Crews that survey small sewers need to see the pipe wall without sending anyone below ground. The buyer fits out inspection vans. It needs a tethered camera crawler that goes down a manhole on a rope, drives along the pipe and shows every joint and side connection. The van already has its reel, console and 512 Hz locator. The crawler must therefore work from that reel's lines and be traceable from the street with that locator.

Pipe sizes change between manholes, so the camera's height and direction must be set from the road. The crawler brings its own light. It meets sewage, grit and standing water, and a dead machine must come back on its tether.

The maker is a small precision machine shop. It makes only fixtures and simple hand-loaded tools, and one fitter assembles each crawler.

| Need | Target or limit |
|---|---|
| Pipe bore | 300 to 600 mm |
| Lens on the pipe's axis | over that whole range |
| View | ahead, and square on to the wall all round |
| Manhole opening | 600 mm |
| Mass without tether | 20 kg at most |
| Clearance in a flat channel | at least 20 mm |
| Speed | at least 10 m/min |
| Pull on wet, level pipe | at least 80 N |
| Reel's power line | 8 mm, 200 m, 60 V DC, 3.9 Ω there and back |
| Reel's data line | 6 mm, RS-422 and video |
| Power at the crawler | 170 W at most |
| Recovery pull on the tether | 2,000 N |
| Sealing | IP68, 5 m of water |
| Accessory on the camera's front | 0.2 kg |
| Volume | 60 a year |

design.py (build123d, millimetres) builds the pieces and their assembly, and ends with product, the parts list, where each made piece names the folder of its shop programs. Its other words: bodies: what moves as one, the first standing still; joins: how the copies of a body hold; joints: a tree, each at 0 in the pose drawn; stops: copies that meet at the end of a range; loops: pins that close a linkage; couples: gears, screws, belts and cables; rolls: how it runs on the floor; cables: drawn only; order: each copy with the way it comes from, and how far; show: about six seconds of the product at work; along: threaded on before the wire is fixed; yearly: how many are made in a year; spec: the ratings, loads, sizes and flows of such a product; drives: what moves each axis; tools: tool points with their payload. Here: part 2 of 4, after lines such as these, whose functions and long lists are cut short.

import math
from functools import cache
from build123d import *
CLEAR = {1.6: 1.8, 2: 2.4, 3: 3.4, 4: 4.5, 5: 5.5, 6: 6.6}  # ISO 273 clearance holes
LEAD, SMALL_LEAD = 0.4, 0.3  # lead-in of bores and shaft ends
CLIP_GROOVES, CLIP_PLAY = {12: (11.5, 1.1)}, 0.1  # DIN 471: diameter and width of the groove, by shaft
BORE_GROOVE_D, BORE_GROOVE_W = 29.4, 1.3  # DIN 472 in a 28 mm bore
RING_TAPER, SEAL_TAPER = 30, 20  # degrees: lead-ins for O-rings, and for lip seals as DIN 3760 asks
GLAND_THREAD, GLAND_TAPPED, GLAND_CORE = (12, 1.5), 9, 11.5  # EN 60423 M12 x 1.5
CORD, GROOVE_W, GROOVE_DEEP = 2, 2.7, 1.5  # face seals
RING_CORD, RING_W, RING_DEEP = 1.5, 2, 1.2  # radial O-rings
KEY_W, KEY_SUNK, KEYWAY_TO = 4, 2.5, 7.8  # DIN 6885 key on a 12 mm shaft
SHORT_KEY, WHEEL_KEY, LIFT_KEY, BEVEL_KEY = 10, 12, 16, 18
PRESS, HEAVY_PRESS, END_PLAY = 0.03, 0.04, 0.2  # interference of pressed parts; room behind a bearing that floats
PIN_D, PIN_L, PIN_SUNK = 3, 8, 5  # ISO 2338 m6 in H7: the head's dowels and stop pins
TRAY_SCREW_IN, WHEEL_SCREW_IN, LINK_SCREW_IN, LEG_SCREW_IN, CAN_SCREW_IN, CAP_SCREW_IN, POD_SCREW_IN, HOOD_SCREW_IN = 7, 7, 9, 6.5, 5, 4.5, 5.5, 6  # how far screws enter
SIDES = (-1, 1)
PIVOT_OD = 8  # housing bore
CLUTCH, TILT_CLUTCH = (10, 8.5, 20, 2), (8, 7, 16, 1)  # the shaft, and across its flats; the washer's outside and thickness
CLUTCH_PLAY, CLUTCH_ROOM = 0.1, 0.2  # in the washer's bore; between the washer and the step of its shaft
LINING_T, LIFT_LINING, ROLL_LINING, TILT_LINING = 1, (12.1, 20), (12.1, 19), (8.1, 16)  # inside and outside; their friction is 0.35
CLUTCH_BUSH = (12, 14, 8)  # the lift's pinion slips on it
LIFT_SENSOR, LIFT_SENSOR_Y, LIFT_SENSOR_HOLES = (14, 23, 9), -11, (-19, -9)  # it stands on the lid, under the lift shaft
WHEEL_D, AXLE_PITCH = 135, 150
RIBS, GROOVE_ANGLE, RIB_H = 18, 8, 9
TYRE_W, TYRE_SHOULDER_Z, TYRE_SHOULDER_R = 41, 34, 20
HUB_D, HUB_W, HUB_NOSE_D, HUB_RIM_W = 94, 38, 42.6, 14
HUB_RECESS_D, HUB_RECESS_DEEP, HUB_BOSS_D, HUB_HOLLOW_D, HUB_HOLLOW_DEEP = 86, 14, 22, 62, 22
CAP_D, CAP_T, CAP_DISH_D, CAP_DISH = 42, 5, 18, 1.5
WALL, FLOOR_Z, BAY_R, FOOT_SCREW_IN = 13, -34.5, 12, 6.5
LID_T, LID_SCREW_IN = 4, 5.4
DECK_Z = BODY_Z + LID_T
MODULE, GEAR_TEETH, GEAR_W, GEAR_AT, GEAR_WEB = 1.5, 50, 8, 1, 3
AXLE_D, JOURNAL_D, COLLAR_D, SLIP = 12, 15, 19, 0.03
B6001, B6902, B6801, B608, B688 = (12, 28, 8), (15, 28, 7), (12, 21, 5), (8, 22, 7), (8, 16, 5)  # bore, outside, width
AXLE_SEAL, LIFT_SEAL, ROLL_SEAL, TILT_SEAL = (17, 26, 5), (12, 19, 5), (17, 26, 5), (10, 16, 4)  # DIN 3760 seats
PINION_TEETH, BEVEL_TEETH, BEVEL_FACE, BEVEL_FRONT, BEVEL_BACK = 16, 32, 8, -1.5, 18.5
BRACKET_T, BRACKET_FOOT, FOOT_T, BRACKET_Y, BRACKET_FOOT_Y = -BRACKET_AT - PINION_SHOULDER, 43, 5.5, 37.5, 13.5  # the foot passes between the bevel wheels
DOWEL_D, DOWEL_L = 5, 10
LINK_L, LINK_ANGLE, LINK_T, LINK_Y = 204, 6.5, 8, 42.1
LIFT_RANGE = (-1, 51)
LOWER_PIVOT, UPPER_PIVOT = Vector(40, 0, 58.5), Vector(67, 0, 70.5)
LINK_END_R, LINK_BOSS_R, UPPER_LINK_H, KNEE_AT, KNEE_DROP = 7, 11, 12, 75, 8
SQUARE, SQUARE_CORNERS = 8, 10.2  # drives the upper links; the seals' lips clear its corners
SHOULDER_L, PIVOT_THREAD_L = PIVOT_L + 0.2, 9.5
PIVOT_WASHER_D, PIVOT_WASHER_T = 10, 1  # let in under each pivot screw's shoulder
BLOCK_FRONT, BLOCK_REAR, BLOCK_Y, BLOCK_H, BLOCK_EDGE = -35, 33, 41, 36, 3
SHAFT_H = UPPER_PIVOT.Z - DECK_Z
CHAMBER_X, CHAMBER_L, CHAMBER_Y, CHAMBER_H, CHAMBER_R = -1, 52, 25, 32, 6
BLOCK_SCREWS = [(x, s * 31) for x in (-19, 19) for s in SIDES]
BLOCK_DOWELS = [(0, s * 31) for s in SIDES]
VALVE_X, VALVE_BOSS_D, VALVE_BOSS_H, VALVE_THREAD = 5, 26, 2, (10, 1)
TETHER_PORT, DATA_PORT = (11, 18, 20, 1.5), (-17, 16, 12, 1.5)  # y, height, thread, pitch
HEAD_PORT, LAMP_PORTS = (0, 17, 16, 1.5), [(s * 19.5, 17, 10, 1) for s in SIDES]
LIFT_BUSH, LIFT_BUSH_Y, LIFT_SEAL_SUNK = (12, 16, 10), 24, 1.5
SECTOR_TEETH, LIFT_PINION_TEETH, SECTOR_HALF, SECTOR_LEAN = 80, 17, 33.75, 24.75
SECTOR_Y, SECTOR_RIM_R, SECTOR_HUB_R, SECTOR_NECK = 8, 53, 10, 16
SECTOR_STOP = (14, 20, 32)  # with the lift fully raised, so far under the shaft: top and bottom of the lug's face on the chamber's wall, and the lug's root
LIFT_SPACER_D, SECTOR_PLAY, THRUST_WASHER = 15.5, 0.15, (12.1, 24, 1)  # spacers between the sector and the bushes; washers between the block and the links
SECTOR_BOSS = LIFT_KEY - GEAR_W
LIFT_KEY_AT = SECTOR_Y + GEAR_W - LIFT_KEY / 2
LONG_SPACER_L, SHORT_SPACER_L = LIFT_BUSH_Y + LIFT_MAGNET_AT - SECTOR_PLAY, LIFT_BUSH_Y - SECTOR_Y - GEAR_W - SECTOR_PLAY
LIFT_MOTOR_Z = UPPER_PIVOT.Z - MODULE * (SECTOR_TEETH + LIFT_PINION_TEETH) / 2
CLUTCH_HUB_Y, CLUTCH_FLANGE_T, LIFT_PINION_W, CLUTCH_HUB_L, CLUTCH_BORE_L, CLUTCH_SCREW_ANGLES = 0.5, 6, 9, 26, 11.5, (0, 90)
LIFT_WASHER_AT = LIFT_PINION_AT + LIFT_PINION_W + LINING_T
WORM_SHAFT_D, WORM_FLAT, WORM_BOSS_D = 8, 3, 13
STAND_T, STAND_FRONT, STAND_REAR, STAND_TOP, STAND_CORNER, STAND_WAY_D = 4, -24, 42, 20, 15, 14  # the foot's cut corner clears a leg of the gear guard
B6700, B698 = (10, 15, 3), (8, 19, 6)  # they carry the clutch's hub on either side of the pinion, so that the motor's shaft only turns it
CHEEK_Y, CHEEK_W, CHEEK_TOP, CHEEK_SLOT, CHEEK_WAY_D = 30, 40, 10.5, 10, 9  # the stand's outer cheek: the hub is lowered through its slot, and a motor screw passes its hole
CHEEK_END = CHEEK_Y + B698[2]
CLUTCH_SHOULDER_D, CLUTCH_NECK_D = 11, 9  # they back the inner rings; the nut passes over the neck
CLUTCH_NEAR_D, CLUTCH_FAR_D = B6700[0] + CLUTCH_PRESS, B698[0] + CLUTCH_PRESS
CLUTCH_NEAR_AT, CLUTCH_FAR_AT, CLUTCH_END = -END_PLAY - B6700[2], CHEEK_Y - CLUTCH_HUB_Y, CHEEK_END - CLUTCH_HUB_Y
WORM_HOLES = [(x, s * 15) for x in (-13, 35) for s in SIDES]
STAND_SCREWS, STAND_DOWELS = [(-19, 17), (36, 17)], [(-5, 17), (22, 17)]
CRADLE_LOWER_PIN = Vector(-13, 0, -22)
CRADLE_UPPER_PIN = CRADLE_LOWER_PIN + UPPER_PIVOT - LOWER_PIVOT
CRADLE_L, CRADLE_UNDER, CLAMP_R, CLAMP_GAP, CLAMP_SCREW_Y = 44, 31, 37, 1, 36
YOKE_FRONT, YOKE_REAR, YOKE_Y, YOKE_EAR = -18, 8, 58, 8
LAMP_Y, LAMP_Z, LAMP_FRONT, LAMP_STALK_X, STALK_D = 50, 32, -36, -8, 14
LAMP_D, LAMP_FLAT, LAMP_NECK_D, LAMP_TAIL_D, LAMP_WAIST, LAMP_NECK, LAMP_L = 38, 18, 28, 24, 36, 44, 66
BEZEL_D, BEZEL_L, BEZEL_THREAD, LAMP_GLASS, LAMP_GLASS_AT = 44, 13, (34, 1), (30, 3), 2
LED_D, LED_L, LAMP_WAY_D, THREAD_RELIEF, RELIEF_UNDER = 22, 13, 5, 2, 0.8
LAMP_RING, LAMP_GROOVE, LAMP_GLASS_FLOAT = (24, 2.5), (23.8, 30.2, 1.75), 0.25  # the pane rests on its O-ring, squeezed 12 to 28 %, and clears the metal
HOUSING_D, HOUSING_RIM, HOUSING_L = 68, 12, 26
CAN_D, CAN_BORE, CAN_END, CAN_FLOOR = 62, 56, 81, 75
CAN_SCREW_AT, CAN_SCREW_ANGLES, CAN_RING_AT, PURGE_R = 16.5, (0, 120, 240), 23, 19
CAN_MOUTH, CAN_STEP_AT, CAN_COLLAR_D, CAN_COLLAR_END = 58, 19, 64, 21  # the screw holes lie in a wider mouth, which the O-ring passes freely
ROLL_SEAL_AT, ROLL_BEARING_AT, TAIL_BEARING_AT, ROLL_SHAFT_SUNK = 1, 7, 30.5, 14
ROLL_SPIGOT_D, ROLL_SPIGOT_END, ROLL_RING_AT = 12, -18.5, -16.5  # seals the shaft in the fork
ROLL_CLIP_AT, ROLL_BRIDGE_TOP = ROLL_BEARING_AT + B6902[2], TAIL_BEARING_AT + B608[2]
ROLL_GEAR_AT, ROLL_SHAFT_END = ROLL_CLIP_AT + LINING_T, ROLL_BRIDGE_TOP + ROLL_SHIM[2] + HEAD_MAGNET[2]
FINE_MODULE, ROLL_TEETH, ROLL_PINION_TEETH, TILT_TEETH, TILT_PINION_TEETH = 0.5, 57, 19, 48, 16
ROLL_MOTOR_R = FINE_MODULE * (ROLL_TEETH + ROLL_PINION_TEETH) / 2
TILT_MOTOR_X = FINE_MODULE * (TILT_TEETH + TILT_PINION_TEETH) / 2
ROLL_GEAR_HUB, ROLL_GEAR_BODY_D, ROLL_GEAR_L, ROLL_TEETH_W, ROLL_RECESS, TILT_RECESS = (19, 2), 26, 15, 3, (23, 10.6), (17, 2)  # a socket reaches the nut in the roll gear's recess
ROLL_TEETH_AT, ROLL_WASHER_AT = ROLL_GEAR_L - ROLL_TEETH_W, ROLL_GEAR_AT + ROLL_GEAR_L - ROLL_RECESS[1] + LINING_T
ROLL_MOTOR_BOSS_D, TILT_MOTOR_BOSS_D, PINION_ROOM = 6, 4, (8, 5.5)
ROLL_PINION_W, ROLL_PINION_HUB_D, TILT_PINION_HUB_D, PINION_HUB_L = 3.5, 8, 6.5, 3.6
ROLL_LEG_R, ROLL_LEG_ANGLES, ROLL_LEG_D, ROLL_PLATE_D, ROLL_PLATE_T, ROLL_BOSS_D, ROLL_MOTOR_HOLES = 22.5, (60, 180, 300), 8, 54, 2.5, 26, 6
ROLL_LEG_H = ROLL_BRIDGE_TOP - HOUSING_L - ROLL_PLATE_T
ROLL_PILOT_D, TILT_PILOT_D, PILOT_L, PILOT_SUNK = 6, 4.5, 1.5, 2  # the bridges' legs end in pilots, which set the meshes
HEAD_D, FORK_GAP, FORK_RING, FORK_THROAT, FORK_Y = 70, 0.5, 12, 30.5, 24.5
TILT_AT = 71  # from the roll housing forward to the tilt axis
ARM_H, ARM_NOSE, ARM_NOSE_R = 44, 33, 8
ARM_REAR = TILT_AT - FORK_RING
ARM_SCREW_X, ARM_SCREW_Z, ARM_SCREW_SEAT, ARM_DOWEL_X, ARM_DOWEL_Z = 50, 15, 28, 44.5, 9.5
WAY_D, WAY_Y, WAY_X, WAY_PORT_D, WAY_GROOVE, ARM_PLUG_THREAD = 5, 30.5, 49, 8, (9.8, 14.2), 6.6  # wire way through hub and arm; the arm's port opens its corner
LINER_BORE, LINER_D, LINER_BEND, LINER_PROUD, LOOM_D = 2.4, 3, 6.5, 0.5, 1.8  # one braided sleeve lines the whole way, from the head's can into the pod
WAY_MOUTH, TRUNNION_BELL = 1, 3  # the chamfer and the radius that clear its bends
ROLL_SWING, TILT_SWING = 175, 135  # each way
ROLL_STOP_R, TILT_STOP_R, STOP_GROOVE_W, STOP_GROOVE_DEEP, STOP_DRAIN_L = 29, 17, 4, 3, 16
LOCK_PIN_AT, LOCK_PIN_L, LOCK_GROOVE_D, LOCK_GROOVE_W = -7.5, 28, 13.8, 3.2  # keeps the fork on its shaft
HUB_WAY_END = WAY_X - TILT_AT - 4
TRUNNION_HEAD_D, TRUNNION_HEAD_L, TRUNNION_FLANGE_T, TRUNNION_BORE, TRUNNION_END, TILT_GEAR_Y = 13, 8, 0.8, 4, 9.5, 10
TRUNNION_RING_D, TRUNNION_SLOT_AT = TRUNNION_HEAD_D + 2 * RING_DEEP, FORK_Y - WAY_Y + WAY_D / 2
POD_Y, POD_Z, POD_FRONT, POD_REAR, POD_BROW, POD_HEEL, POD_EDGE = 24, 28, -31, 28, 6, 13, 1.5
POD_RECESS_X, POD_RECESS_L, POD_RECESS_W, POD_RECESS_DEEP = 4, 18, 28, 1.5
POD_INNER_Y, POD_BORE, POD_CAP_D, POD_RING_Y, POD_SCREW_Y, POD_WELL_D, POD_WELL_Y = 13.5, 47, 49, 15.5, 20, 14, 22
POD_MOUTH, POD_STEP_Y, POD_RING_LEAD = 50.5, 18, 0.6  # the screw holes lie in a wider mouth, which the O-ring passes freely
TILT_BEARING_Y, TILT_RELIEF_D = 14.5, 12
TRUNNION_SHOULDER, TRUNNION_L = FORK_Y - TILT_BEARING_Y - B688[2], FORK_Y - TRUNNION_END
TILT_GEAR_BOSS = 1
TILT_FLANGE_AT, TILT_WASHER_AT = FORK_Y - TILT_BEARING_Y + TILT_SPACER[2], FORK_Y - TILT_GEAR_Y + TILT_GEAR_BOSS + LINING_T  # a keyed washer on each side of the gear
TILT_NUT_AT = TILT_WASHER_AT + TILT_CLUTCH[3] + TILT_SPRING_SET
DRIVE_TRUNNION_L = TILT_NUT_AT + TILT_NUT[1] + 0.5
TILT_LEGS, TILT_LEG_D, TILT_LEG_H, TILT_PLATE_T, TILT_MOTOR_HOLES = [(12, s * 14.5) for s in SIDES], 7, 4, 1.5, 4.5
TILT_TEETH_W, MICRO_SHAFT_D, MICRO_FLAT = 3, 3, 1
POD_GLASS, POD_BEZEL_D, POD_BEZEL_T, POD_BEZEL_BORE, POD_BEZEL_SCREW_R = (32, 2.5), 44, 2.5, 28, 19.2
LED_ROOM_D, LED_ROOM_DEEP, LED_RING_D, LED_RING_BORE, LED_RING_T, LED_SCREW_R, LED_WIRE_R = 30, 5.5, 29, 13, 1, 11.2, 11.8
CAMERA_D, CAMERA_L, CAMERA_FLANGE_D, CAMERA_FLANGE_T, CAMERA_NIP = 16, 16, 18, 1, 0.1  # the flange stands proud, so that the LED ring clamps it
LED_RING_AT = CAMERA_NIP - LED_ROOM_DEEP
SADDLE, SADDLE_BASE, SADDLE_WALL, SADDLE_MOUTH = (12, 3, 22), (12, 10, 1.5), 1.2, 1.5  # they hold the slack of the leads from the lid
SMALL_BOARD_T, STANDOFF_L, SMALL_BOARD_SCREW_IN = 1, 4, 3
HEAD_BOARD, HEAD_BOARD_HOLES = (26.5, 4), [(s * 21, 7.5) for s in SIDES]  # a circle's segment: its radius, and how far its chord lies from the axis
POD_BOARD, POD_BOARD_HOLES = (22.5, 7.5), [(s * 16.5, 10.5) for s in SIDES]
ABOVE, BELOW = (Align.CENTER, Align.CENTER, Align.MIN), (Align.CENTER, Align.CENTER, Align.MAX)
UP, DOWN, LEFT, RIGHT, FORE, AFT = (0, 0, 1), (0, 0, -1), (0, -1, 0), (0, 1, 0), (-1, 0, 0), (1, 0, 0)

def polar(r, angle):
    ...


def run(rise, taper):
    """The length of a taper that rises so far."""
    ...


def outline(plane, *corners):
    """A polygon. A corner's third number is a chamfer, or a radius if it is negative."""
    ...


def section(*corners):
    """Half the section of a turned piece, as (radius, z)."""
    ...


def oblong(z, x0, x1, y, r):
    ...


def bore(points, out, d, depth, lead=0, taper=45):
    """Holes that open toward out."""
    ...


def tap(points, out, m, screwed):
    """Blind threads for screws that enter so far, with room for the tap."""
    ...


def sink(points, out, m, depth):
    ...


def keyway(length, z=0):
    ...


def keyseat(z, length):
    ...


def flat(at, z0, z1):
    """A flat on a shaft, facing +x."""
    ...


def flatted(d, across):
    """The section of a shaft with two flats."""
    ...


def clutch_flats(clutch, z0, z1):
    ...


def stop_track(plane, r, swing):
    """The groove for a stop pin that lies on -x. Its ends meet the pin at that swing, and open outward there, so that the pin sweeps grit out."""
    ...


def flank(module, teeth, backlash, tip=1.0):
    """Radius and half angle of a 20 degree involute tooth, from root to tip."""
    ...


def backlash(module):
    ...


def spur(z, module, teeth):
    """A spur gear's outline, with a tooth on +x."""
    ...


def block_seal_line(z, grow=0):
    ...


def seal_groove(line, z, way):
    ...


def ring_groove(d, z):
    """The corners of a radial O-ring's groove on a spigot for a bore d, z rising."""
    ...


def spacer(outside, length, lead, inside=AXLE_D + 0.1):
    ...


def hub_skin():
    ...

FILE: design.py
def make_wheel_hub():
    with BuildPart() as hub:
        revolve(section((HUB_RECESS_D / 2, 0), *hub_skin(), (AXLE_D / 2, HUB_W, LEAD), (AXLE_D / 2, HUB_RECESS_DEEP, LEAD), (HUB_BOSS_D / 2, HUB_RECESS_DEEP), (HUB_BOSS_D / 2, HUB_HOLLOW_DEEP),
                        (HUB_HOLLOW_D / 2, HUB_HOLLOW_DEEP), (HUB_HOLLOW_D / 2, HUB_RECESS_DEEP), (HUB_RECESS_D / 2, HUB_RECESS_DEEP)), Axis.Z)
        keyway(HUB_W)
    return hub.part


def make_tyre():
    r = WHEEL_D / 2
    with BuildPart() as tyre:
        revolve(section(*hub_skin()[::-1], (r, 0, -4), (r, TYRE_SHOULDER_Z, -TYRE_SHOULDER_R), (HUB_NOSE_D / 2 + 2, TYRE_W), (HUB_NOSE_D / 2, TYRE_W - 1)), Axis.Z)
        with BuildPart(mode=Mode.PRIVATE) as tread:
            revolve(section((r - RIB_H, -1), (r + 1, -1), (r + 1, TYRE_W + 1), (25, TYRE_W + 1), (29, TYRE_W - 4), (r - RIB_H, TYRE_SHOULDER_Z - RIB_H, -12)), Axis.Z, GROOVE_ANGLE)
        with PolarLocations(0, RIBS):
            add(tread.part, mode=Mode.SUBTRACT)
    return tyre.part


def make_wheel_cap():
    with BuildPart() as cap:
        revolve(section((CLEAR[6] / 2, -1), (AXLE_D / 2 - 0.05, -1, 0.3), (AXLE_D / 2 - 0.05, 0), (CAP_D / 2, 0), (CAP_D / 2, CAP_T, -2), (CAP_DISH_D / 2 + 2 * CAP_DISH, CAP_T),
                        (CAP_DISH_D / 2, CAP_T - CAP_DISH), (CLEAR[6] / 2, CAP_T - CAP_DISH)), Axis.Z)
    return cap.part


# ================================================================ lift
def pivot_seats(points, out):
    bore(points, out, PIVOT_WASHER_D + 0.2, PIVOT_WASHER_T)
    tap([Vector(p) - Vector(out) * PIVOT_WASHER_T for p in points], out, 5, PIVOT_THREAD_L - PIVOT_WASHER_T)


def make_deck_block():
    with BuildPart() as block:
        extrude(oblong(0, BLOCK_FRONT, BLOCK_REAR, BLOCK_Y, 4), amount=BLOCK_H)
        chamfer(block.faces().sort_by(Axis.Z)[-1].edges(), BLOCK_EDGE)
        with Locations((VALVE_X, 0, BLOCK_H)):
            Cylinder(VALVE_BOSS_D / 2, VALVE_BOSS_H, align=ABOVE)
        extrude(oblong(0, CHAMBER_X - CHAMBER_L / 2, CHAMBER_X + CHAMBER_L / 2, CHAMBER_Y, CHAMBER_R), amount=CHAMBER_H, mode=Mode.SUBTRACT)
        seal_groove(block_seal_line, 0, UP)
        tap([(x, y, 0) for x, y in BLOCK_SCREWS], DOWN, 4, 8)
        bore([(x, y, 0) for x, y in BLOCK_DOWELS], DOWN, DOWEL_D, DOWEL_L - LID_T + 1, LEAD)
        bore([(VALVE_X, 0, BLOCK_H + VALVE_BOSS_H)], UP, VALVE_THREAD[0], 7)
        for s in SIDES:
            bore([(0, s * BLOCK_Y, SHAFT_H)], (0, s, 0), LIFT_SEAL[1], LIFT_SEAL[2] + LIFT_SEAL_SUNK, LEAD)
            bore([(0, s * BLOCK_Y, SHAFT_H)], (0, s, 0), LIFT_BUSH[1], BLOCK_Y)
            pivot_seats([(LOWER_PIVOT.X - UPPER_PIVOT.X, s * BLOCK_Y, LOWER_PIVOT.Z - DECK_Z)], (0, s, 0))
        for y, z, thread, _ in (HEAD_PORT, *LAMP_PORTS):
            bore([(BLOCK_FRONT, y, z)], FORE, thread, 15)
        for y, z, thread, _ in (TETHER_PORT, DATA_PORT):
            bore([(BLOCK_REAR, y, z)], AFT, thread, 15)
    return block.part


SQUARE_TURN = (SECTOR_LEAN + LINK_ANGLE) % 90  # between the shaft's key and its squares
SHAFT_END = LINK_Y + LINK_T - 0.3
LIFT_LAND_END = LINK_Y - run((AXLE_D - SLIP - SQUARE_CORNERS) / 2, SEAL_TAPER)


def make_lift_shaft():
    half = [((AXLE_D - SLIP) / 2, LIFT_LAND_END), (SQUARE_CORNERS / 2, LINK_Y), (SQUARE_CORNERS / 2, SHAFT_END, LEAD), (0, SHAFT_END)]
    with BuildPart() as shaft:
        revolve(section(*[(r, -z, *edge) for r, z, *edge in half[::-1]], *half), Axis.Z)
        for s in SIDES:
            with BuildSketch(Plane.XY.offset(s * LINK_Y)):
                Circle(AXLE_D)
                Rectangle(SQUARE - SLIP, SQUARE - SLIP, rotation=SQUARE_TURN, mode=Mode.SUBTRACT)
            extrude(amount=s * LINK_T, mode=Mode.SUBTRACT)
            tap([(0, 0, s * SHAFT_END)], (0, 0, s), 5, LINK_SCREW_IN)
        keyseat(LIFT_KEY_AT, LIFT_KEY)
    return shaft.part


def make_long_spacer():
    return spacer(LIFT_SPACER_D, LONG_SPACER_L, LEAD)


def make_short_spacer():
    return spacer(LIFT_SPACER_D, SHORT_SPACER_L, LEAD)


def stop_lug():
    """The corners of the sector's lug, which lands flat on the chamber's front wall with the lift fully raised."""
    wall, (top, bottom, root) = CHAMBER_L / 2 - CHAMBER_X, SECTOR_STOP
    raised = ((top, wall / 3), (top, wall), (bottom, wall), (root, wall - SECTOR_NECK / 4), (root, wall / 2))  # under and ahead of the shaft
    return [tuple(Vector(corner).rotate(Axis.Z, SECTOR_LEAN - LIFT_RANGE[1]))[:2] for corner in raised]


def sector_outline(z):
    """The sector's blank: hub, neck, stop lug and rim."""
    top = MODULE * (SECTOR_TEETH / 2 + 1)
    with BuildSketch(Plane.XY.offset(z)) as blank:
        Circle(top)
        Circle(SECTOR_RIM_R, mode=Mode.SUBTRACT)
        Polygon((0, 0), polar(2 * top, -SECTOR_HALF), polar(2 * top, SECTOR_HALF), align=None, mode=Mode.INTERSECT)
        Rectangle(SECTOR_RIM_R + 2, SECTOR_NECK, align=(Align.MIN, Align.CENTER))
        Circle(SECTOR_HUB_R)
        Polygon(*stop_lug()[::-1], align=None)
        fillet([v for v in blank.vertices() if abs(abs(v.Y) - SECTOR_NECK / 2) < 1e-6], 6)
    return blank.sketch


def make_lift_sector():
    with BuildPart() as sector:
        extrude(sector_outline(0), amount=GEAR_W, dir=UP)
        with BuildSketch():
            Circle(MODULE * SECTOR_TEETH)
            add(spur(0, MODULE, SECTOR_TEETH), mode=Mode.SUBTRACT)
        extrude(amount=GEAR_W, mode=Mode.SUBTRACT)
        Cylinder(SECTOR_HUB_R, SECTOR_BOSS, align=BELOW)
        bore([(0, 0, GEAR_W)], UP, AXLE_D, LIFT_KEY, LEAD)
        keyway(LIFT_KEY, -SECTOR_BOSS)
    return sector.part


def make_lift_pinion():
    with BuildPart() as pinion:
        extrude(spur(0, MODULE, LIFT_PINION_TEETH), amount=LIFT_PINION_W, dir=UP)
        bore([(0, 0, LIFT_PINION_W)], UP, CLUTCH_BUSH[1], LIFT_PINION_W, LEAD)
        bore([(0, 0, 0)], DOWN, CLUTCH_BUSH[1], 1, LEAD)
    return pinion.part


def make_clutch_hub():
    flange, seat, stud, step = CLUTCH[2] / 2, (AXLE_D - SLIP) / 2, CLUTCH[0] / 2, LIFT_WASHER_AT - CLUTCH_ROOM
    near, shoulder, neck, far = CLUTCH_NEAR_D / 2, CLUTCH_SHOULDER_D / 2, CLUTCH_NECK_D / 2, CLUTCH_FAR_D / 2
    with BuildPart() as hub:
        revolve(section((0, CLUTCH_NEAR_AT), (near, CLUTCH_NEAR_AT, SMALL_LEAD), (near, -END_PLAY), (shoulder, -END_PLAY), (shoulder, 0),
                        (flange, 0, SMALL_LEAD), (flange, CLUTCH_FLANGE_T), (seat, CLUTCH_FLANGE_T), (seat, step, SMALL_LEAD), (stud, step), (stud, CLUTCH_HUB_L - stud + neck),
                        (neck, CLUTCH_HUB_L), (neck, CLUTCH_FAR_AT), (far, CLUTCH_FAR_AT), (far, CLUTCH_END, LEAD), (0, CLUTCH_END)), Axis.Z)
        clutch_flats(CLUTCH, step, CLUTCH_END)
        bore([(0, 0, CLUTCH_NEAR_AT)], DOWN, WORM_SHAFT_D, CLUTCH_BORE_L - CLUTCH_NEAR_AT, SMALL_LEAD)  # H7
        for a in CLUTCH_SCREW_ANGLES:  # the first set screw bears on the shaft's flat
            bore([(*polar(flange, a), CLUTCH_FLANGE_T / 2)], (*polar(1, a), 0), 4, flange)
    return hub.part


def clutch_washer(d, across, outside, t):
    with BuildPart() as washer:
        Cylinder(outside / 2, t, align=ABOVE)
        extrude(flatted(d + CLUTCH_PLAY, across + CLUTCH_PLAY), amount=t, mode=Mode.SUBTRACT)
    return washer.part


def make_clutch_washer():
    return clutch_washer(*CLUTCH)


def make_tilt_washer():
    return clutch_washer(*TILT_CLUTCH)


def make_lift_motor_stand():
    floor = FLOOR_Z - LIFT_MOTOR_Z
    with BuildPart() as stand:
        extrude(outline(Plane.XY.offset(floor), (STAND_FRONT, 0), (STAND_REAR, 0), (STAND_REAR, CHEEK_END, STAND_CORNER), (STAND_FRONT, CHEEK_END)), amount=FOOT_T, dir=UP)
        with Locations((STAND_FRONT, -STAND_T, floor)):
            Box(STAND_REAR - STAND_FRONT, STAND_T, STAND_TOP - floor, align=Align.MIN)
        with Locations((-CHEEK_W / 2, CHEEK_Y, floor)):
            Box(CHEEK_W, B698[2], CHEEK_TOP - floor, align=Align.MIN)
        bore([(0, 0, 0)], RIGHT, STAND_WAY_D, STAND_T)
        bore([(0, 0, 0)], RIGHT, B6700[1], -CLUTCH_HUB_Y - CLUTCH_NEAR_AT, SMALL_LEAD)  # H7
        bore([(0, CHEEK_END, 0)], RIGHT, B698[1], B698[2], LEAD)  # H7
        with Locations((0, CHEEK_Y + B698[2] / 2, 0)):
            Box(CHEEK_SLOT, B698[2], CHEEK_TOP, align=ABOVE, mode=Mode.SUBTRACT)
        bore([(x, CHEEK_END, z) for x, z in WORM_HOLES[:1]], RIGHT, CHEEK_WAY_D, B698[2])
        bore([(x, -STAND_T, z) for x, z in WORM_HOLES], LEFT, CLEAR[4], STAND_T)
        bore([(x, y, floor) for x, y in STAND_SCREWS], DOWN, CLEAR[4], FOOT_T)
        bore([(x, y, floor) for x, y in STAND_DOWELS], DOWN, DOWEL_D + 0.05, FOOT_T, LEAD)
    return stand.part


def make_upper_link():
    with BuildPart() as link:
        with BuildSketch() as plan:
            Rectangle(LINK_L, UPPER_LINK_H, align=(Align.MIN, Align.CENTER))
            Circle(LINK_BOSS_R)
            with Locations((LINK_L, 0)):
                Circle(LINK_END_R)
            fillet([v for v in plan.vertices() if abs(abs(v.Y) - UPPER_LINK_H / 2) < 1e-6], 8)
            Rectangle(SQUARE, SQUARE, mode=Mode.SUBTRACT)
        extrude(amount=LINK_T)
        bore([(LINK_L, 0, LINK_T)], UP, PIVOT_OD, LINK_T, LEAD)
    return link.part


def make_lower_link():
    with BuildPart() as link:
        with BuildSketch():
            with BuildLine() as spine:
                FilletPolyline((0, 0), (KNEE_AT, -KNEE_DROP), (LINK_L, 0), radius=60)
            SlotArc(spine.wires()[0], 2 * LINK_END_R)
        extrude(amount=LINK_T, dir=UP)
        bore([(0, 0, LINK_T), (LINK_L, 0, LINK_T)], UP, PIVOT_OD, LINK_T, LEAD)
    return link.part


def make_cradle():
    with BuildPart() as cradle:
        with BuildSketch(Plane.YZ) as end:
            Rectangle(2 * BLOCK_Y, 2 * CRADLE_UNDER)
            Circle(CLAMP_R)
            fillet([v for v in end.vertices() if abs(v.X) < CLAMP_R], 8)
            Circle(CAN_D / 2, mode=Mode.SUBTRACT)
            split(bisect_by=Plane.XZ.offset(CLAMP_GAP / 2), keep=Keep.TOP)
        extrude(amount=CRADLE_L / 2, both=True)
        bore([(0, s * CLAMP_SCREW_Y, 0) for s in SIDES], UP, CLEAR[5], CLAMP_R)
        for s in SIDES:
            pivot_seats([pin + (0, s * BLOCK_Y, 0) for pin in (CRADLE_LOWER_PIN, CRADLE_UPPER_PIN)], (0, s, 0))
    return cradle.part


def make_lamp_yoke():
    with BuildPart() as yoke:
        with BuildSketch(Plane.YZ.offset(YOKE_FRONT)) as end:
            Rectangle(2 * YOKE_Y, 2 * YOKE_EAR)
            Circle(CLAMP_R)
            fillet([v for v in end.vertices() if abs(v.X) < CLAMP_R and abs(v.Y) > 1], 4.5)
            Circle(CAN_D / 2, mode=Mode.SUBTRACT)
            split(bisect_by=Plane.XZ.offset(-CLAMP_GAP / 2), keep=Keep.BOTTOM)
        extrude(amount=YOKE_REAR - YOKE_FRONT, dir=AFT)
        bore([(0, s * CLAMP_SCREW_Y, 0) for s in SIDES], DOWN, 5, CLAMP_R)
        bore([(LAMP_STALK_X, s * LAMP_Y, 0) for s in SIDES], DOWN, CLEAR[5], CLAMP_R)
    return yoke.part


# ================================================================ lamps; z runs rearward from the bezel's front
LAMP_FACE = LAMP_GLASS_AT + LAMP_GLASS[1] + LAMP_GLASS_FLOAT
LAMP_SCREW_AT = LAMP_STALK_X - LAMP_FRONT
STALK_L = LAMP_Z - LAMP_FLAT - YOKE_EAR
LAMP_FLAT_SPAN = [LAMP_SCREW_AT + s * (STALK_D + 1) / 2 for s in SIDES]
BEZEL_RELIEF = (LAMP_FACE - 1, LAMP_FACE + 1.5)


def make_lamp_body():
    thread, bore_r, way = BEZEL_THREAD[0] / 2, LED_D / 2 + 0.1, LAMP_WAY_D / 2
    with BuildPart() as lamp:
        revolve(section((way, LAMP_FACE + LED_L), (bore_r, LAMP_FACE + LED_L), (bore_r, LAMP_FACE), (thread, LAMP_FACE, 0.7),
                        (thread, BEZEL_L - THREAD_RELIEF), (thread - RELIEF_UNDER, BEZEL_L - THREAD_RELIEF), (thread - RELIEF_UNDER, BEZEL_L), (LAMP_D / 2, BEZEL_L),
                        (LAMP_D / 2, LAMP_WAIST, -4), (LAMP_NECK_D / 2, LAMP_NECK, -4),
                        (LAMP_TAIL_D / 2, LAMP_L, 1), (way, LAMP_L)), Axis.Z)
        with BuildSketch(Plane.XY.offset(LAMP_FACE)):
            Circle(LAMP_GROOVE[1] / 2)
            Circle(LAMP_GROOVE[0] / 2, mode=Mode.SUBTRACT)
        extrude(amount=LAMP_GROOVE[2], mode=Mode.SUBTRACT)
        bore([(0, 0, LAMP_L)], UP, GLAND_THREAD[0], GLAND_TAPPED)
        bore([(0, 0, LAMP_L)], UP, GLAND_THREAD[0] - GLAND_THREAD[1], GLAND_CORE)
        flat(LAMP_FLAT, *LAMP_FLAT_SPAN)
        tap([(LAMP_FLAT, 0, LAMP_SCREW_AT)], AFT, 5, 6.5)
    return lamp.part


def make_lamp_bezel():
    thread, glass, (inner, outer) = BEZEL_THREAD[0] / 2, LAMP_GLASS[0] / 2 + 0.1, BEZEL_RELIEF
    with BuildPart() as bezel:
        revolve(section((13, 0, 1), (BEZEL_D / 2, 0, 2), (BEZEL_D / 2, BEZEL_L, 2), (thread, BEZEL_L), (thread, outer), (thread + 0.2, outer), (thread + 0.2, inner),
                        (glass, inner), (glass, LAMP_GLASS_AT), (13, LAMP_GLASS_AT)), Axis.Z)
    return bezel.part


def make_lamp_stalk():
    with BuildPart() as stalk:
        revolve(section((CLEAR[5] / 2, 0), (STALK_D / 2, 0), (STALK_D / 2, STALK_L, LEAD), (CLEAR[5] / 2, STALK_L)), Axis.Z)
    return stalk.part


# ================================================================ roll joint; z runs rearward from the housing's front, +x points down
ROLL_LEGS = [polar(ROLL_LEG_R, a) for a in ROLL_LEG_ANGLES]


def leg_seats(legs, z, pilot_d, m, screwed):
    bore([(x, y, z) for x, y in legs], UP, pilot_d, PILOT_SUNK, SMALL_LEAD)
    tap([(x, y, z - PILOT_SUNK) for x, y in legs], UP, m, screwed)

def make_roll_housing():
    seat, clip, lip, mouth, spigot = B6902[1] / 2, ROLL_CLIP_AT, ROLL_SEAL[0] / 2 + 1, CAN_MOUTH / 2 - SLIP, CAN_BORE / 2 - SLIP
    with BuildPart() as housing:
        revolve(section((lip, 0), (HOUSING_D / 2, 0, 1), (HOUSING_D / 2, HOUSING_RIM, 2), (mouth, HOUSING_RIM), (mouth, CAN_STEP_AT, 0.5), (spigot, CAN_STEP_AT), *ring_groove(CAN_BORE, CAN_RING_AT),
                        (spigot, HOUSING_L, 0.8), (seat, HOUSING_L, LEAD), (seat, clip + BORE_GROOVE_W), (BORE_GROOVE_D / 2, clip + BORE_GROOVE_W), (BORE_GROOVE_D / 2, clip), (seat, clip),
                        (seat, ROLL_BEARING_AT), (ROLL_SEAL[1] / 2, ROLL_BEARING_AT, SMALL_LEAD), (ROLL_SEAL[1] / 2, ROLL_SEAL_AT), (lip, ROLL_SEAL_AT)), Axis.Z)  # the gas pushes the seal against the lip
        leg_seats(ROLL_LEGS, HOUSING_L, ROLL_PILOT_D, 3, LEG_SCREW_IN)
        bore([(-ROLL_STOP_R, 0, 0)], DOWN, PIN_D, PIN_SUNK + 0.5, SMALL_LEAD)
        for a in CAN_SCREW_ANGLES:
            tap([(*polar(CAN_MOUTH / 2, a), CAN_SCREW_AT)], (*polar(1, a), 0), 3, CAN_SCREW_IN)
    return housing.part


def make_head_can():
    step, collar = CAN_STEP_AT + END_PLAY, CAN_COLLAR_D / 2
    with BuildPart() as can:
        revolve(section((CAN_MOUTH / 2, HOUSING_RIM, 0.5), (collar, HOUSING_RIM), (collar, CAN_COLLAR_END), (CAN_D / 2, CAN_COLLAR_END + collar - CAN_D / 2), (CAN_D / 2, CAN_END, 2), (0, CAN_END),
                        (0, CAN_FLOOR), (CAN_BORE / 2, CAN_FLOOR), (CAN_BORE / 2, step + run((CAN_MOUTH - CAN_BORE) / 2, RING_TAPER)), (CAN_MOUTH / 2, step)), Axis.Z)
        bore([(0, 0, CAN_END)], UP, GLAND_THREAD[0], CAN_END - CAN_FLOOR)
        bore([(-PURGE_R, 0, CAN_END)], UP, 5, CAN_END - CAN_FLOOR)
        for a in CAN_SCREW_ANGLES:
            sink([(*polar(collar, a), CAN_SCREW_AT)], (*polar(1, a), 0), 3, 4)
    return can.part


ROLL_JOURNAL_END, ROLL_FLATS_AT, ROLL_THREAD_AT = ROLL_CLIP_AT - 0.3, ROLL_WASHER_AT - CLUTCH_ROOM, ROLL_WASHER_AT + CLUTCH[3] + 1


def make_roll_shaft():
    land, way, spigot, gear, stud = ROLL_SEAL[0] / 2, WAY_D / 2, ROLL_SPIGOT_D / 2 - SLIP, (AXLE_D - SLIP) / 2, CLUTCH[0] / 2
    seat, (fore, aft) = land + HEAVY_PRESS / 2, (LOCK_PIN_AT + s * LOCK_GROOVE_W / 2 for s in SIDES)
    with BuildPart() as shaft:
        revolve(section((way, ROLL_SPIGOT_END, WAY_MOUTH), (spigot, ROLL_SPIGOT_END, LEAD), *ring_groove(ROLL_SPIGOT_D, ROLL_RING_AT), (spigot, -ROLL_SHAFT_SUNK),
                        (seat, -ROLL_SHAFT_SUNK, 0.6), (seat, fore), (LOCK_GROOVE_D / 2, fore), (LOCK_GROOVE_D / 2, aft), (seat, aft), (seat, -FORK_GAP),
                        (land, -FORK_GAP), (land, ROLL_BEARING_AT - run(LEAD, SEAL_TAPER)), (land - LEAD, ROLL_BEARING_AT), (JOURNAL_D / 2, ROLL_BEARING_AT), (JOURNAL_D / 2, ROLL_JOURNAL_END, LEAD),
                        (gear, ROLL_JOURNAL_END), (gear, ROLL_FLATS_AT, SMALL_LEAD), (stud, ROLL_FLATS_AT), (stud, TAIL_BEARING_AT, 0.5),
                        (B608[0] / 2, TAIL_BEARING_AT), (B608[0] / 2, ROLL_SHAFT_END, SMALL_LEAD), (way, ROLL_SHAFT_END, LEAD)), Axis.Z)
        clutch_flats(CLUTCH, ROLL_FLATS_AT, TAIL_BEARING_AT)
    return shaft.part


def make_roll_gear():
    hub_d, hub_l = ROLL_GEAR_HUB
    with BuildPart() as gear:
        revolve(section((0, 0), (hub_d / 2, 0), (hub_d / 2, hub_l), (ROLL_GEAR_BODY_D / 2, hub_l), (ROLL_GEAR_BODY_D / 2, ROLL_TEETH_AT), (0, ROLL_TEETH_AT)), Axis.Z)
        extrude(spur(ROLL_TEETH_AT, FINE_MODULE, ROLL_TEETH), amount=ROLL_TEETH_W, dir=UP)
        bore([(0, 0, 0)], DOWN, AXLE_D, ROLL_GEAR_L, LEAD)
        bore([(0, 0, ROLL_GEAR_L)], UP, *ROLL_RECESS)
    return gear.part


def fine_pinion(teeth, width, hub_d):
    with BuildPart() as pinion:
        extrude(spur(0, FINE_MODULE, teeth), amount=width, dir=UP)
        Cylinder(hub_d / 2, width + PINION_HUB_L, align=ABOVE)
        bore([(0, 0, width + PINION_HUB_L)], UP, MICRO_SHAFT_D, width + PINION_HUB_L, SMALL_LEAD)
        bore([(0, 0, 0)], DOWN, MICRO_SHAFT_D, 1, SMALL_LEAD)
        bore([(hub_d / 2, 0, width + PINION_HUB_L / 2)], AFT, 2, hub_d / 2)  # M2 set screw on the shaft's flat
    return pinion.part


def make_roll_pinion():
    return fine_pinion(ROLL_PINION_TEETH, ROLL_PINION_W, ROLL_PINION_HUB_D)


def make_tilt_pinion():
    return fine_pinion(TILT_PINION_TEETH, TILT_TEETH_W, TILT_PINION_HUB_D)


def bridge_features(legs, leg_d, leg_h, plate_t, pilot_d, leg_screw, motor_x, boss_d, motor_screw, holes):
    """Legs under a plate: the motor stands on top, its pinion hangs below."""
    with Locations(*legs):
        add(turned((0, -PILOT_L), ((pilot_d - SLIP) / 2, -PILOT_L, SMALL_LEAD), ((pilot_d - SLIP) / 2, 0), (leg_d / 2, 0), (leg_d / 2, leg_h), (0, leg_h)))
    bore([(x, y, -PILOT_L) for x, y in legs], DOWN, CLEAR[leg_screw], PILOT_L + leg_h + plate_t)
    bore([(motor_x, 0, leg_h)], DOWN, boss_d + 0.05, plate_t)
    sink([(motor_x, s * holes, leg_h) for s in SIDES], DOWN, motor_screw, plate_t)


def make_roll_bridge():
    """It also carries the shaft's tail bearing and the Head board."""
    boss_at, top = TAIL_BEARING_AT - HOUSING_L, ROLL_LEG_H + ROLL_PLATE_T
    with BuildPart() as bridge:
        revolve(section((B608[1] / 2, boss_at, LEAD), (ROLL_BOSS_D / 2, boss_at), (ROLL_BOSS_D / 2, ROLL_LEG_H), (ROLL_PLATE_D / 2, ROLL_LEG_H), (ROLL_PLATE_D / 2, top), (B608[1] / 2, top)), Axis.Z)
        bridge_features(ROLL_LEGS, ROLL_LEG_D, ROLL_LEG_H, ROLL_PLATE_T, ROLL_PILOT_D, 3, ROLL_MOTOR_R, ROLL_MOTOR_BOSS_D, 2, ROLL_MOTOR_HOLES)
        bore([(-v, u, top) for u, v in HEAD_BOARD_HOLES], UP, 2, ROLL_PLATE_T)
    return bridge.part


def make_tilt_bridge():
    (x, y), r = TILT_LEGS[-1], TILT_LEG_D / 2
    with BuildPart() as bridge:
        with BuildSketch(Plane.XY.offset(TILT_LEG_H)) as plate:
            SlotCenterPoint((x, 0), (x, y), TILT_LEG_D)
            with Locations((TILT_MOTOR_X, 0)):
                Circle(POD_WELL_D / 2)
            fillet([v for v in plate.vertices() if abs(v.X - x - r) < 1e-6 and abs(v.Y) < y - 1], 3.5)
        extrude(amount=TILT_PLATE_T)
        bridge_features(TILT_LEGS, TILT_LEG_D, TILT_LEG_H, TILT_PLATE_T, TILT_PILOT_D, 2, TILT_MOTOR_X, TILT_MOTOR_BOSS_D, 1.6, TILT_MOTOR_HOLES)
    return bridge.part


def make_fork_hub():
    seat = ROLL_SEAL[0] / 2
    with BuildPart() as hub:
        revolve(section((0, -FORK_THROAT), (HEAD_D / 2, -FORK_THROAT, 3), (HEAD_D / 2, -FORK_GAP, 1), (seat, -FORK_GAP, LEAD), (seat, -ROLL_SHAFT_SUNK), (0, -ROLL_SHAFT_SUNK)), Axis.Z)
        bore([(0, 0, -ROLL_SHAFT_SUNK)], UP, ROLL_SPIGOT_D, -HUB_WAY_END - ROLL_SHAFT_SUNK, LEAD, RING_TAPER)  # beyond the spigot it is a chamber for the liner's bend
        for s in SIDES:
            out, y = (0, s, 0), s * FORK_Y
            with Locations((0, y + s * 10, -FORK_RING)):
                Box(HEAD_D, 20, FORK_THROAT, align=BELOW, mode=Mode.SUBTRACT)
            bore([(0, y, WAY_X - TILT_AT)], out, WAY_D, FORK_Y)
            with BuildSketch(Plane((0, y, WAY_X - TILT_AT), z_dir=out)):
                Circle(WAY_GROOVE[1] / 2)
                Circle(WAY_GROOVE[0] / 2, mode=Mode.SUBTRACT)
            extrude(amount=-RING_DEEP, mode=Mode.SUBTRACT)
            bore([(-s * ARM_DOWEL_Z, y, ARM_DOWEL_X - TILT_AT)], out, PIN_D, PIN_SUNK + 1, SMALL_LEAD)
            tap([(k * ARM_SCREW_Z, y, ARM_SCREW_X - TILT_AT) for k in SIDES], out, 3, 6.5)
        extrude(stop_track(Plane.XY.offset(-FORK_GAP), ROLL_STOP_R, ROLL_SWING), amount=STOP_GROOVE_DEEP, dir=DOWN, mode=Mode.SUBTRACT)
        bore([(HEAD_D / 2, 0, LOCK_PIN_AT)], AFT, PIN_D, LOCK_PIN_L)
    return hub.part


# ================================================================ tilt joint; the origin lies where roll and tilt axes cross
def make_fork_arm():
    with BuildPart() as arm:
        revolve(outline(Plane.XY, (-ARM_NOSE - 0.2, 0), (ARM_REAR, 0), (ARM_REAR, HEAD_D / 2), (-ARM_NOSE - 0.2, HEAD_D / 2, -ARM_NOSE_R)), Axis.X)
        with BuildSketch(Plane.XZ.offset(-FORK_Y)):
            with Locations((ARM_REAR - ARM_NOSE, 0)):
                SlotOverall(2 * ARM_REAR, ARM_H)
        extrude(amount=-HEAD_D, mode=Mode.INTERSECT)
        bore([(0, FORK_Y, 0)], LEFT, TRUNNION_HEAD_D, TRUNNION_HEAD_L)
        bore([(0, FORK_Y, 0)], LEFT, TRUNNION_RING_D, TRUNNION_FLANGE_T + RING_W, LEAD, RING_TAPER)  # the O-ring's wall, which the pressed head doesn't touch
        bore([(WAY_X, FORK_Y, 0)], LEFT, WAY_PORT_D, WAY_Y - FORK_Y + 1)
        bore([(-TILT_STOP_R, FORK_Y, 0)], LEFT, PIN_D, PIN_SUNK + 0.5, SMALL_LEAD)
        bore([(ARM_REAR, WAY_Y, 0)], AFT, WAY_D, ARM_REAR)
        bore([(ARM_REAR, WAY_Y, 0)], AFT, 6, ARM_PLUG_THREAD)  # M6 plug
        bore([(ARM_DOWEL_X, FORK_Y, ARM_DOWEL_Z)], LEFT, PIN_D + 0.05, 4, SMALL_LEAD)
        screws = [(ARM_SCREW_X, HEAD_D / 2, s * ARM_SCREW_Z) for s in SIDES]
        bore(screws, RIGHT, CLEAR[3], HEAD_D / 2)
        bore(screws, RIGHT, 6, HEAD_D / 2 - ARM_SCREW_SEAT)
    return arm.part


TRUNNION_SEAT_END, TILT_FLATS_AT, TILT_JOURNAL_END, TILT_THREAD_AT = FORK_Y - TILT_BEARING_Y - END_PLAY, TILT_FLANGE_AT - CLUTCH_ROOM, TILT_WASHER_AT + TILT_CLUTCH[3], TILT_NUT_AT - 1


def trunnion_slot():
    """Leads the liner from the arm's way, on +x, into the bell mouth."""
    with BuildSketch(Plane.XY.offset(TRUNNION_SLOT_AT)) as slot:
        SlotCenterPoint((TRUNNION_HEAD_D / 2, 0), (0, 0), WAY_D)
    return slot.sketch


def trunnion_skin(length, *lead):
    """z runs inward from the arm's face."""
    head, flange, land, journal = (TRUNNION_HEAD_D + PRESS) / 2, TRUNNION_RING_D / 2 - 0.1, TILT_SEAL[0] / 2, (TILT_CLUTCH[0] - SLIP) / 2
    return [(head, -TRUNNION_HEAD_L, LEAD), (head, -TRUNNION_FLANGE_T), (flange, -TRUNNION_FLANGE_T), (flange, 0), (land, 0), (land, TRUNNION_SHOULDER - run(LEAD, RING_TAPER)),
            (land - LEAD, TRUNNION_SHOULDER), (B688[0] / 2, TRUNNION_SHOULDER), (B688[0] / 2, TRUNNION_SEAT_END), (journal, TRUNNION_SEAT_END), (journal, length, *lead)]


def make_trunnion():
    """The left one: it passes the loom, and carries the tilt's magnet."""
    way = TRUNNION_BORE / 2
    cup = way + TRUNNION_BELL + 0.2
    with BuildPart() as trunnion:
        revolve(section((way, TRUNNION_SLOT_AT, -TRUNNION_BELL), (cup, TRUNNION_SLOT_AT), (cup, -TRUNNION_HEAD_L), *trunnion_skin(TRUNNION_L, 0.2), (way, TRUNNION_L, LEAD)), Axis.Z)
        extrude(trunnion_slot(), amount=-TRUNNION_HEAD_L, mode=Mode.SUBTRACT)
    return trunnion.part


def make_drive_trunnion():
    """The right one: it carries the tilt's clutch."""
    stud = TILT_CLUTCH[0] / 2
    with BuildPart() as trunnion:
        revolve(section((0, -TRUNNION_HEAD_L), *trunnion_skin(TILT_JOURNAL_END), (stud, TILT_JOURNAL_END), (stud, DRIVE_TRUNNION_L, 0.5), (0, DRIVE_TRUNNION_L)), Axis.Z)
        clutch_flats(TILT_CLUTCH, TILT_FLATS_AT, DRIVE_TRUNNION_L)
    return trunnion.part


def make_tilt_gear():
    with BuildPart() as gear:
        extrude(spur(0, FINE_MODULE, TILT_TEETH), amount=TILT_TEETH_W, dir=UP)
        Cylinder(TILT_LINING[1] / 2, TILT_GEAR_BOSS, align=BELOW)
        bore([(0, 0, -TILT_GEAR_BOSS)], DOWN, TILT_CLUTCH[0], TILT_GEAR_BOSS + TILT_TEETH_W, SMALL_LEAD)
        bore([(0, 0, TILT_TEETH_W)], UP, *TILT_RECESS)
    return gear.part


def bezel_screws():
    return [polar(POD_BEZEL_SCREW_R, 45 + 90 * k) for k in range(4)]


def accessory_threads():
    """M2, right through the bezel. An accessory's screws enter 2 mm, so that they don't push on the pod."""
    return [polar(POD_BEZEL_SCREW_R, 90 * k) for k in range(4)]


def make_pod_shell():
    with BuildPart() as pod:
        extrude(outline(Plane.XZ, (POD_FRONT, -POD_Z, POD_BROW), (POD_REAR, -POD_Z, POD_HEEL), (POD_REAR, POD_Z, POD_HEEL), (POD_FRONT, POD_Z, POD_BROW)), amount=POD_Y, both=True)
        chamfer([e for f in pod.faces().filter_by(Axis.Y) for e in f.edges()], POD_EDGE)
        bore([(0, POD_Y, 0)], RIGHT, POD_MOUTH, POD_Y - POD_STEP_Y, SMALL_LEAD)
        bore([(0, POD_STEP_Y, 0)], RIGHT, POD_CAP_D, POD_STEP_Y - POD_INNER_Y, POD_RING_LEAD, RING_TAPER)
        bore([(0, POD_Y, 0)], RIGHT, POD_BORE, POD_Y + POD_INNER_Y)
        bore([(TILT_MOTOR_X, 0, 0)], RIGHT, POD_WELL_D, POD_WELL_Y)
        tap([(x, -POD_INNER_Y, z) for x, z in POD_BOARD_HOLES], RIGHT, 2, SMALL_BOARD_SCREW_IN)
        bore([(0, -POD_Y, 0)], LEFT, B688[1], POD_Y - TILT_BEARING_Y + END_PLAY, LEAD)
        extrude(stop_track(Plane.XZ.offset(POD_Y), TILT_STOP_R, TILT_SWING), amount=STOP_GROOVE_DEEP, dir=RIGHT, mode=Mode.SUBTRACT)
        bore([(0, -POD_Y, 0)], LEFT, TILT_RELIEF_D, POD_Y)
        front = [(POD_FRONT, 0, 0)]
        bore(front, FORE, POD_GLASS[0] + 2 * RING_DEEP, POD_GLASS[1], LEAD)
        bore(front, FORE, LED_ROOM_D, LED_ROOM_DEEP)
        bore(front, FORE, CAMERA_FLANGE_D + 0.2, CAMERA_FLANGE_T - LED_RING_AT)
        bore(front, FORE, CAMERA_D + 0.1, 14)
        bore([(POD_FRONT, -LED_WIRE_R, 0)], FORE, 3, 10)
        bore([(POD_FRONT, 0, s * LED_SCREW_R) for s in SIDES], FORE, 2, 12)
        tap([(POD_FRONT, y, z) for y, z in bezel_screws()], FORE, 2, 3.5)
        for s in SIDES:
            with BuildSketch(Plane.XY.offset(s * POD_Z)):
                with Locations((POD_RECESS_X, 0)):
                    RectangleRounded(POD_RECESS_L, POD_RECESS_W, 4)
            extrude(amount=-s * POD_RECESS_DEEP, mode=Mode.SUBTRACT)
            sink([(0, POD_SCREW_Y, s * POD_Z)], (0, 0, s), 2, 5)
    return pod.part


CAP_STEP_AT = POD_Y - POD_STEP_Y - END_PLAY


def make_pod_cap():
    """z runs inward from the pod's side, x as in the pod."""
    mouth, r, t = POD_MOUTH / 2 - SLIP, POD_CAP_D / 2 - SLIP, POD_Y - POD_INNER_Y
    with BuildPart() as cap:
        revolve(section((B688[1] / 2, 0, LEAD), (mouth, 0), (mouth, CAP_STEP_AT), (r, CAP_STEP_AT), *ring_groove(POD_CAP_D, POD_Y - POD_RING_Y), (r, t, SMALL_LEAD), (TILT_RELIEF_D / 2, t),
                        (TILT_RELIEF_D / 2, POD_Y - TILT_BEARING_Y), (B688[1] / 2, POD_Y - TILT_BEARING_Y)), Axis.Z)
        bore([(TILT_MOTOR_X, 0, t)], UP, *PINION_ROOM)
        leg_seats(TILT_LEGS, t, TILT_PILOT_D, 2, CAP_SCREW_IN)
        for s in SIDES:
            tap([(0, s * POD_MOUTH / 2, POD_Y - POD_SCREW_Y)], (0, s, 0), 2, POD_SCREW_IN)
    return cap.part


def make_pod_bezel():
    with BuildPart() as bezel:
        revolve(section((POD_BEZEL_BORE / 2, 0), (POD_BEZEL_D / 2, 0), (POD_BEZEL_D / 2, POD_BEZEL_T, 0.5), (POD_BEZEL_BORE / 2, POD_BEZEL_T, 1.5)), Axis.Z)
        sink([(x, y, POD_BEZEL_T) for x, y in bezel_screws()], UP, 2, POD_BEZEL_T)
        bore([(x, y, POD_BEZEL_T) for x, y in accessory_threads()], UP, 2, POD_BEZEL_T)
    return bezel.part


def make_led_ring():
    with BuildPart() as ring:
        Cylinder(LED_RING_D / 2, LED_RING_T, align=ABOVE)
        bore([(0, 0, LED_RING_T)], UP, LED_RING_BORE, LED_RING_T)
        bore([(s * LED_SCREW_R, 0, LED_RING_T) for s in SIDES], UP, 2.2, LED_RING_T)
    return ring.part


# ================================================================ bought parts
HEADS = {"ISO4762": {2: (3.8, 2, 1.5), 3: (5.5, 3, 2.5), 4: (7, 4, 3), 5: (8.5, 5, 4)}, "ISO7380": {3: (5.7, 1.65, 2), 4: (7.6, 2.2, 2.5), 5: (9.5, 2.75, 3), 6: (10.5, 3.3, 4)},
         "ISO10642": {1.6: (3, 0.7, 0.9), 2: (4.48, 1.24, 1.3), 3: (6.72, 1.86, 2), 4: (8.96, 2.48, 2.5)}, "ISO7045": {2: (4, 1.6, 1.3)}, "ISO4026": {2: (2, 0, 0.9), 3: (3, 0, 1.5), 4: (4, 0, 2), 6: (6, 0, 3)}}


def hex_socket(z, across, depth):
    with BuildSketch(Plane.XY.offset(z)) as socket:
        RegularPolygon(across / 2, 6, major_radius=False)
    extrude(socket.sketch, amount=-depth, mode=Mode.SUBTRACT)


@cache
def screw(standard, m, length):
    d, k, key = HEADS[standard][m]
    head, top = {"ISO4762": ([(m / 2, 0), (d / 2, 0), (d / 2, k, k / 10), (0, k)], k), "ISO10642": ([(m / 2, -k), (d / 2, 0), (0, 0)], 0), "ISO4026": ([(m / 2, 0), (0, 0)], 0)}.get(
        standard, ([(m / 2, 0), (d / 2, 0), (d / 2, 0.15 * k), (0.44 * d, 0.5 * k), (0.33 * d, 0.82 * k), (0.24 * d, k), (0, k)], k))
    with BuildPart() as part:
        revolve(section((0, -length), (m / 2, -length, m / 10), *head), Axis.Z)
        hex_socket(top, key, 0.55 * k or 0.39 * length)
    return part.part


def turned(*corners):
    with BuildPart() as part:
        revolve(section(*corners), Axis.Z)
    return part.part


def sleeve(d, outside, length, edge=0.3):
    return turned((d / 2, 0, edge), (outside / 2, 0, edge), (outside / 2, length, edge), (d / 2, length, edge))


def disc(d, length, edge):
    return turned((0, 0), (d / 2, 0, edge), (d / 2, length, edge), (0, length))


def inner_ring(d, outside, w):
    race = (d + 0.32 * (outside - d)) / 2
    return turned((d / 2, 0, 0.3), (race, 0), (race, w), (d / 2, w, 0.3))


def outer_ring(d, outside, w):
    race = (d + 0.32 * (outside - d)) / 2 + 0.3
    return turned((race, 0), (outside / 2, 0, 0.3), (outside / 2, w, 0.3), (race, w))


def lip_seal(d, outside, w):
    r, h = d / 2, (outside - d) / 2
    case = [(0.93, 0), (1, 0.1), (1, 0.9), (0.93, 1), (0.76, 1), (0.72, 0.28)]
    lip = [(0.3, 0.28), (0.3, 0.95), (0.23, 0.95), (0, 0.72), (0.22, 0)]
    return turned(*[(r + a * h, b * w) for a, b in case], *[(r + a * w, b * w) for a, b in lip])


def o_ring(d, cord=RING_CORD):
    with BuildPart() as ring:
        Torus((d + cord) / 2, cord / 2)
    return ring.part


def cord_seal(line):
    """An O-ring as it lies in a face groove that is cut upward from z = 0."""
    path = line(GROOVE_DEEP / 2).face().outer_wire()
    with BuildPart() as seal:
        with BuildSketch(Plane(path @ 0, z_dir=path % 0)):
            Circle(CORD / 2)
        sweep(path=path)
    return seal.part


def key(length):
    with BuildPart() as part:
        with BuildSketch():
            SlotOverall(length, KEY_W)
        extrude(amount=KEY_W)
        chamfer([e for f in part.faces().filter_by(Axis.Z) for e in f.edges()], 0.2)
    return part.part


def circlip(seat, width, lug, t):
    """DIN 471 on a groove of radius seat, or DIN 472 in it where width and lug are negative."""
    with BuildPart() as ring:
        with BuildSketch():
            Circle(max(seat, seat + lug))
            Circle(min(seat, seat + lug), mode=Mode.SUBTRACT)
            Rectangle(10, 2 * seat + 10, align=(Align.CENTER, Align.MAX), mode=Mode.INTERSECT)
            with BuildSketch():
                Circle(max(seat, seat + width))
                Circle(min(seat, seat + width), mode=Mode.SUBTRACT)
            Rectangle(3.3, 2 * seat + 10, align=(Align.CENTER, Align.MAX), mode=Mode.SUBTRACT)
        extrude(amount=t)
    return ring.part


def shaft_circlip(d):
    return circlip(CLIP_GROOVES[d][0] / 2, 1.8, 3.3, CLIP_GROOVES[d][1] - CLIP_PLAY)


def disc_spring(outside, inside, t, free, squeeze):
    """As fitted, its inner edge under z = 0."""
    high = free - squeeze
    return turned((outside / 2, -high), (outside / 2, t - high), (inside / 2, 0), (inside / 2, -t))


def wave_spring(outside, inside, free, squeeze):
    """As fitted, under z = 0. Its waves aren't drawn"""
    return turned((inside / 2, squeeze - free), (outside / 2, squeeze - free), (outside / 2, 0), (inside / 2, 0))


def lining(inside, outside):
    return sleeve(inside, outside, LINING_T, 0.05)


def grommet(inside, hole, flange, lip):
    """On the lid, whose top is z = 0."""
    return turned((inside / 2, -LID_T - lip, -1), (flange / 2, -LID_T - lip, -1), (flange / 2, -LID_T), (hole / 2, -LID_T), (hole / 2, 0), (flange / 2, 0), (flange / 2, lip, -1), (inside / 2, lip, -1))


def lift_sensor():
    with BuildPart() as sensor:
        Box(*LIFT_SENSOR, align=ABOVE)
        fillet(sensor.edges().filter_by(Axis.Z), 2)
        bore([(0, y - LIFT_SENSOR_Y, 0) for y in LIFT_SENSOR_HOLES], DOWN, 3, 6)
    return sensor.part


LINER_CORNERS = [(TILT_AT + ROLL_SHAFT_END + LINER_PROUD, 0), (WAY_X, 0), (WAY_X, -WAY_Y), (0, -WAY_Y), (0, LINER_PROUD - TRUNNION_END)]  # in the pod's frame


def wire_liner():
    with BuildPart() as liner:
        with BuildLine() as way:
            FilletPolyline(*LINER_CORNERS, radius=LINER_BEND)
        with BuildSketch(Plane((*LINER_CORNERS[0], 0), z_dir=FORE)):
            Circle(LINER_D / 2)
            Circle(LINER_BORE / 2, mode=Mode.SUBTRACT)
        sweep(path=way.wires()[0])
    return liner.part


def wire_saddle():
    """Leads are pressed in through its mouth, and pass along y."""
    width, thick, height = SADDLE
    with BuildPart() as saddle:
        Box(*SADDLE_BASE, align=ABOVE)
        with BuildSketch(Plane.XZ), Locations((0, height / 2)):
            RectangleRounded(width, height, SADDLE_WALL)
            Rectangle(width - 2 * SADDLE_WALL, height - 2 * SADDLE_WALL, mode=Mode.SUBTRACT)
            Rectangle(SADDLE_MOUTH, height, align=(Align.CENTER, Align.MIN), mode=Mode.SUBTRACT)
        extrude(amount=thick / 2, both=True)
    return saddle.part


def bevel(teeth, mate, gap_at, front, *back):
    """A straight bevel gear with its apex at the origin and a gap at that angle. front and back: the corners of its hub."""
    cone = math.atan2(teeth, mate)
    reach = MODULE * math.hypot(teeth, mate) / 2
    along, across, toe = Vector(math.sin(cone), 0, math.cos(cone)), Vector(math.cos(cone), 0, -math.sin(cone)), 1 - BEVEL_FACE / reach
    virtual = teeth / math.cos(cone)

    def corner(height, scale):
        p = (along * reach + across * height) * scale
        return p.X, p.Z

    side = [polar(r, 180 / virtual - half) for r, half in flank(MODULE, virtual, 1.5 * backlash(MODULE), 1.2)]
    gap = [along * reach + across * (u - MODULE * virtual / 2) + Vector(0, way * v, 0) for way in SIDES for u, v in side[::way]]
    with BuildPart() as gear:
        revolve(section(*front, corner(-1.6 * MODULE, toe), corner(0.9 * MODULE, toe), corner(0.9 * MODULE, 1), corner(-1.6 * MODULE, 1), *back), Axis.Z)
        cutter = Solid.make_loft([Wire.make_polygon([p * scale for p in gap]) for scale in (toe - 0.04, 1.04)], ruled=True)
        with PolarLocations(0, teeth, gap_at):
            add(cutter, mode=Mode.SUBTRACT)
    return gear.part


def bevel_wheel():
    with BuildPart() as wheel:
        add(bevel(BEVEL_TEETH, PINION_TEETH, 0, [(AXLE_D / 2, BEVEL_FRONT, LEAD), (11, BEVEL_FRONT, 0.5), (11, 10)], (20, BEVEL_BACK), (AXLE_D / 2, BEVEL_BACK, LEAD)))
        keyway(BEVEL_BACK - BEVEL_FRONT, BEVEL_FRONT)
    return wheel.part
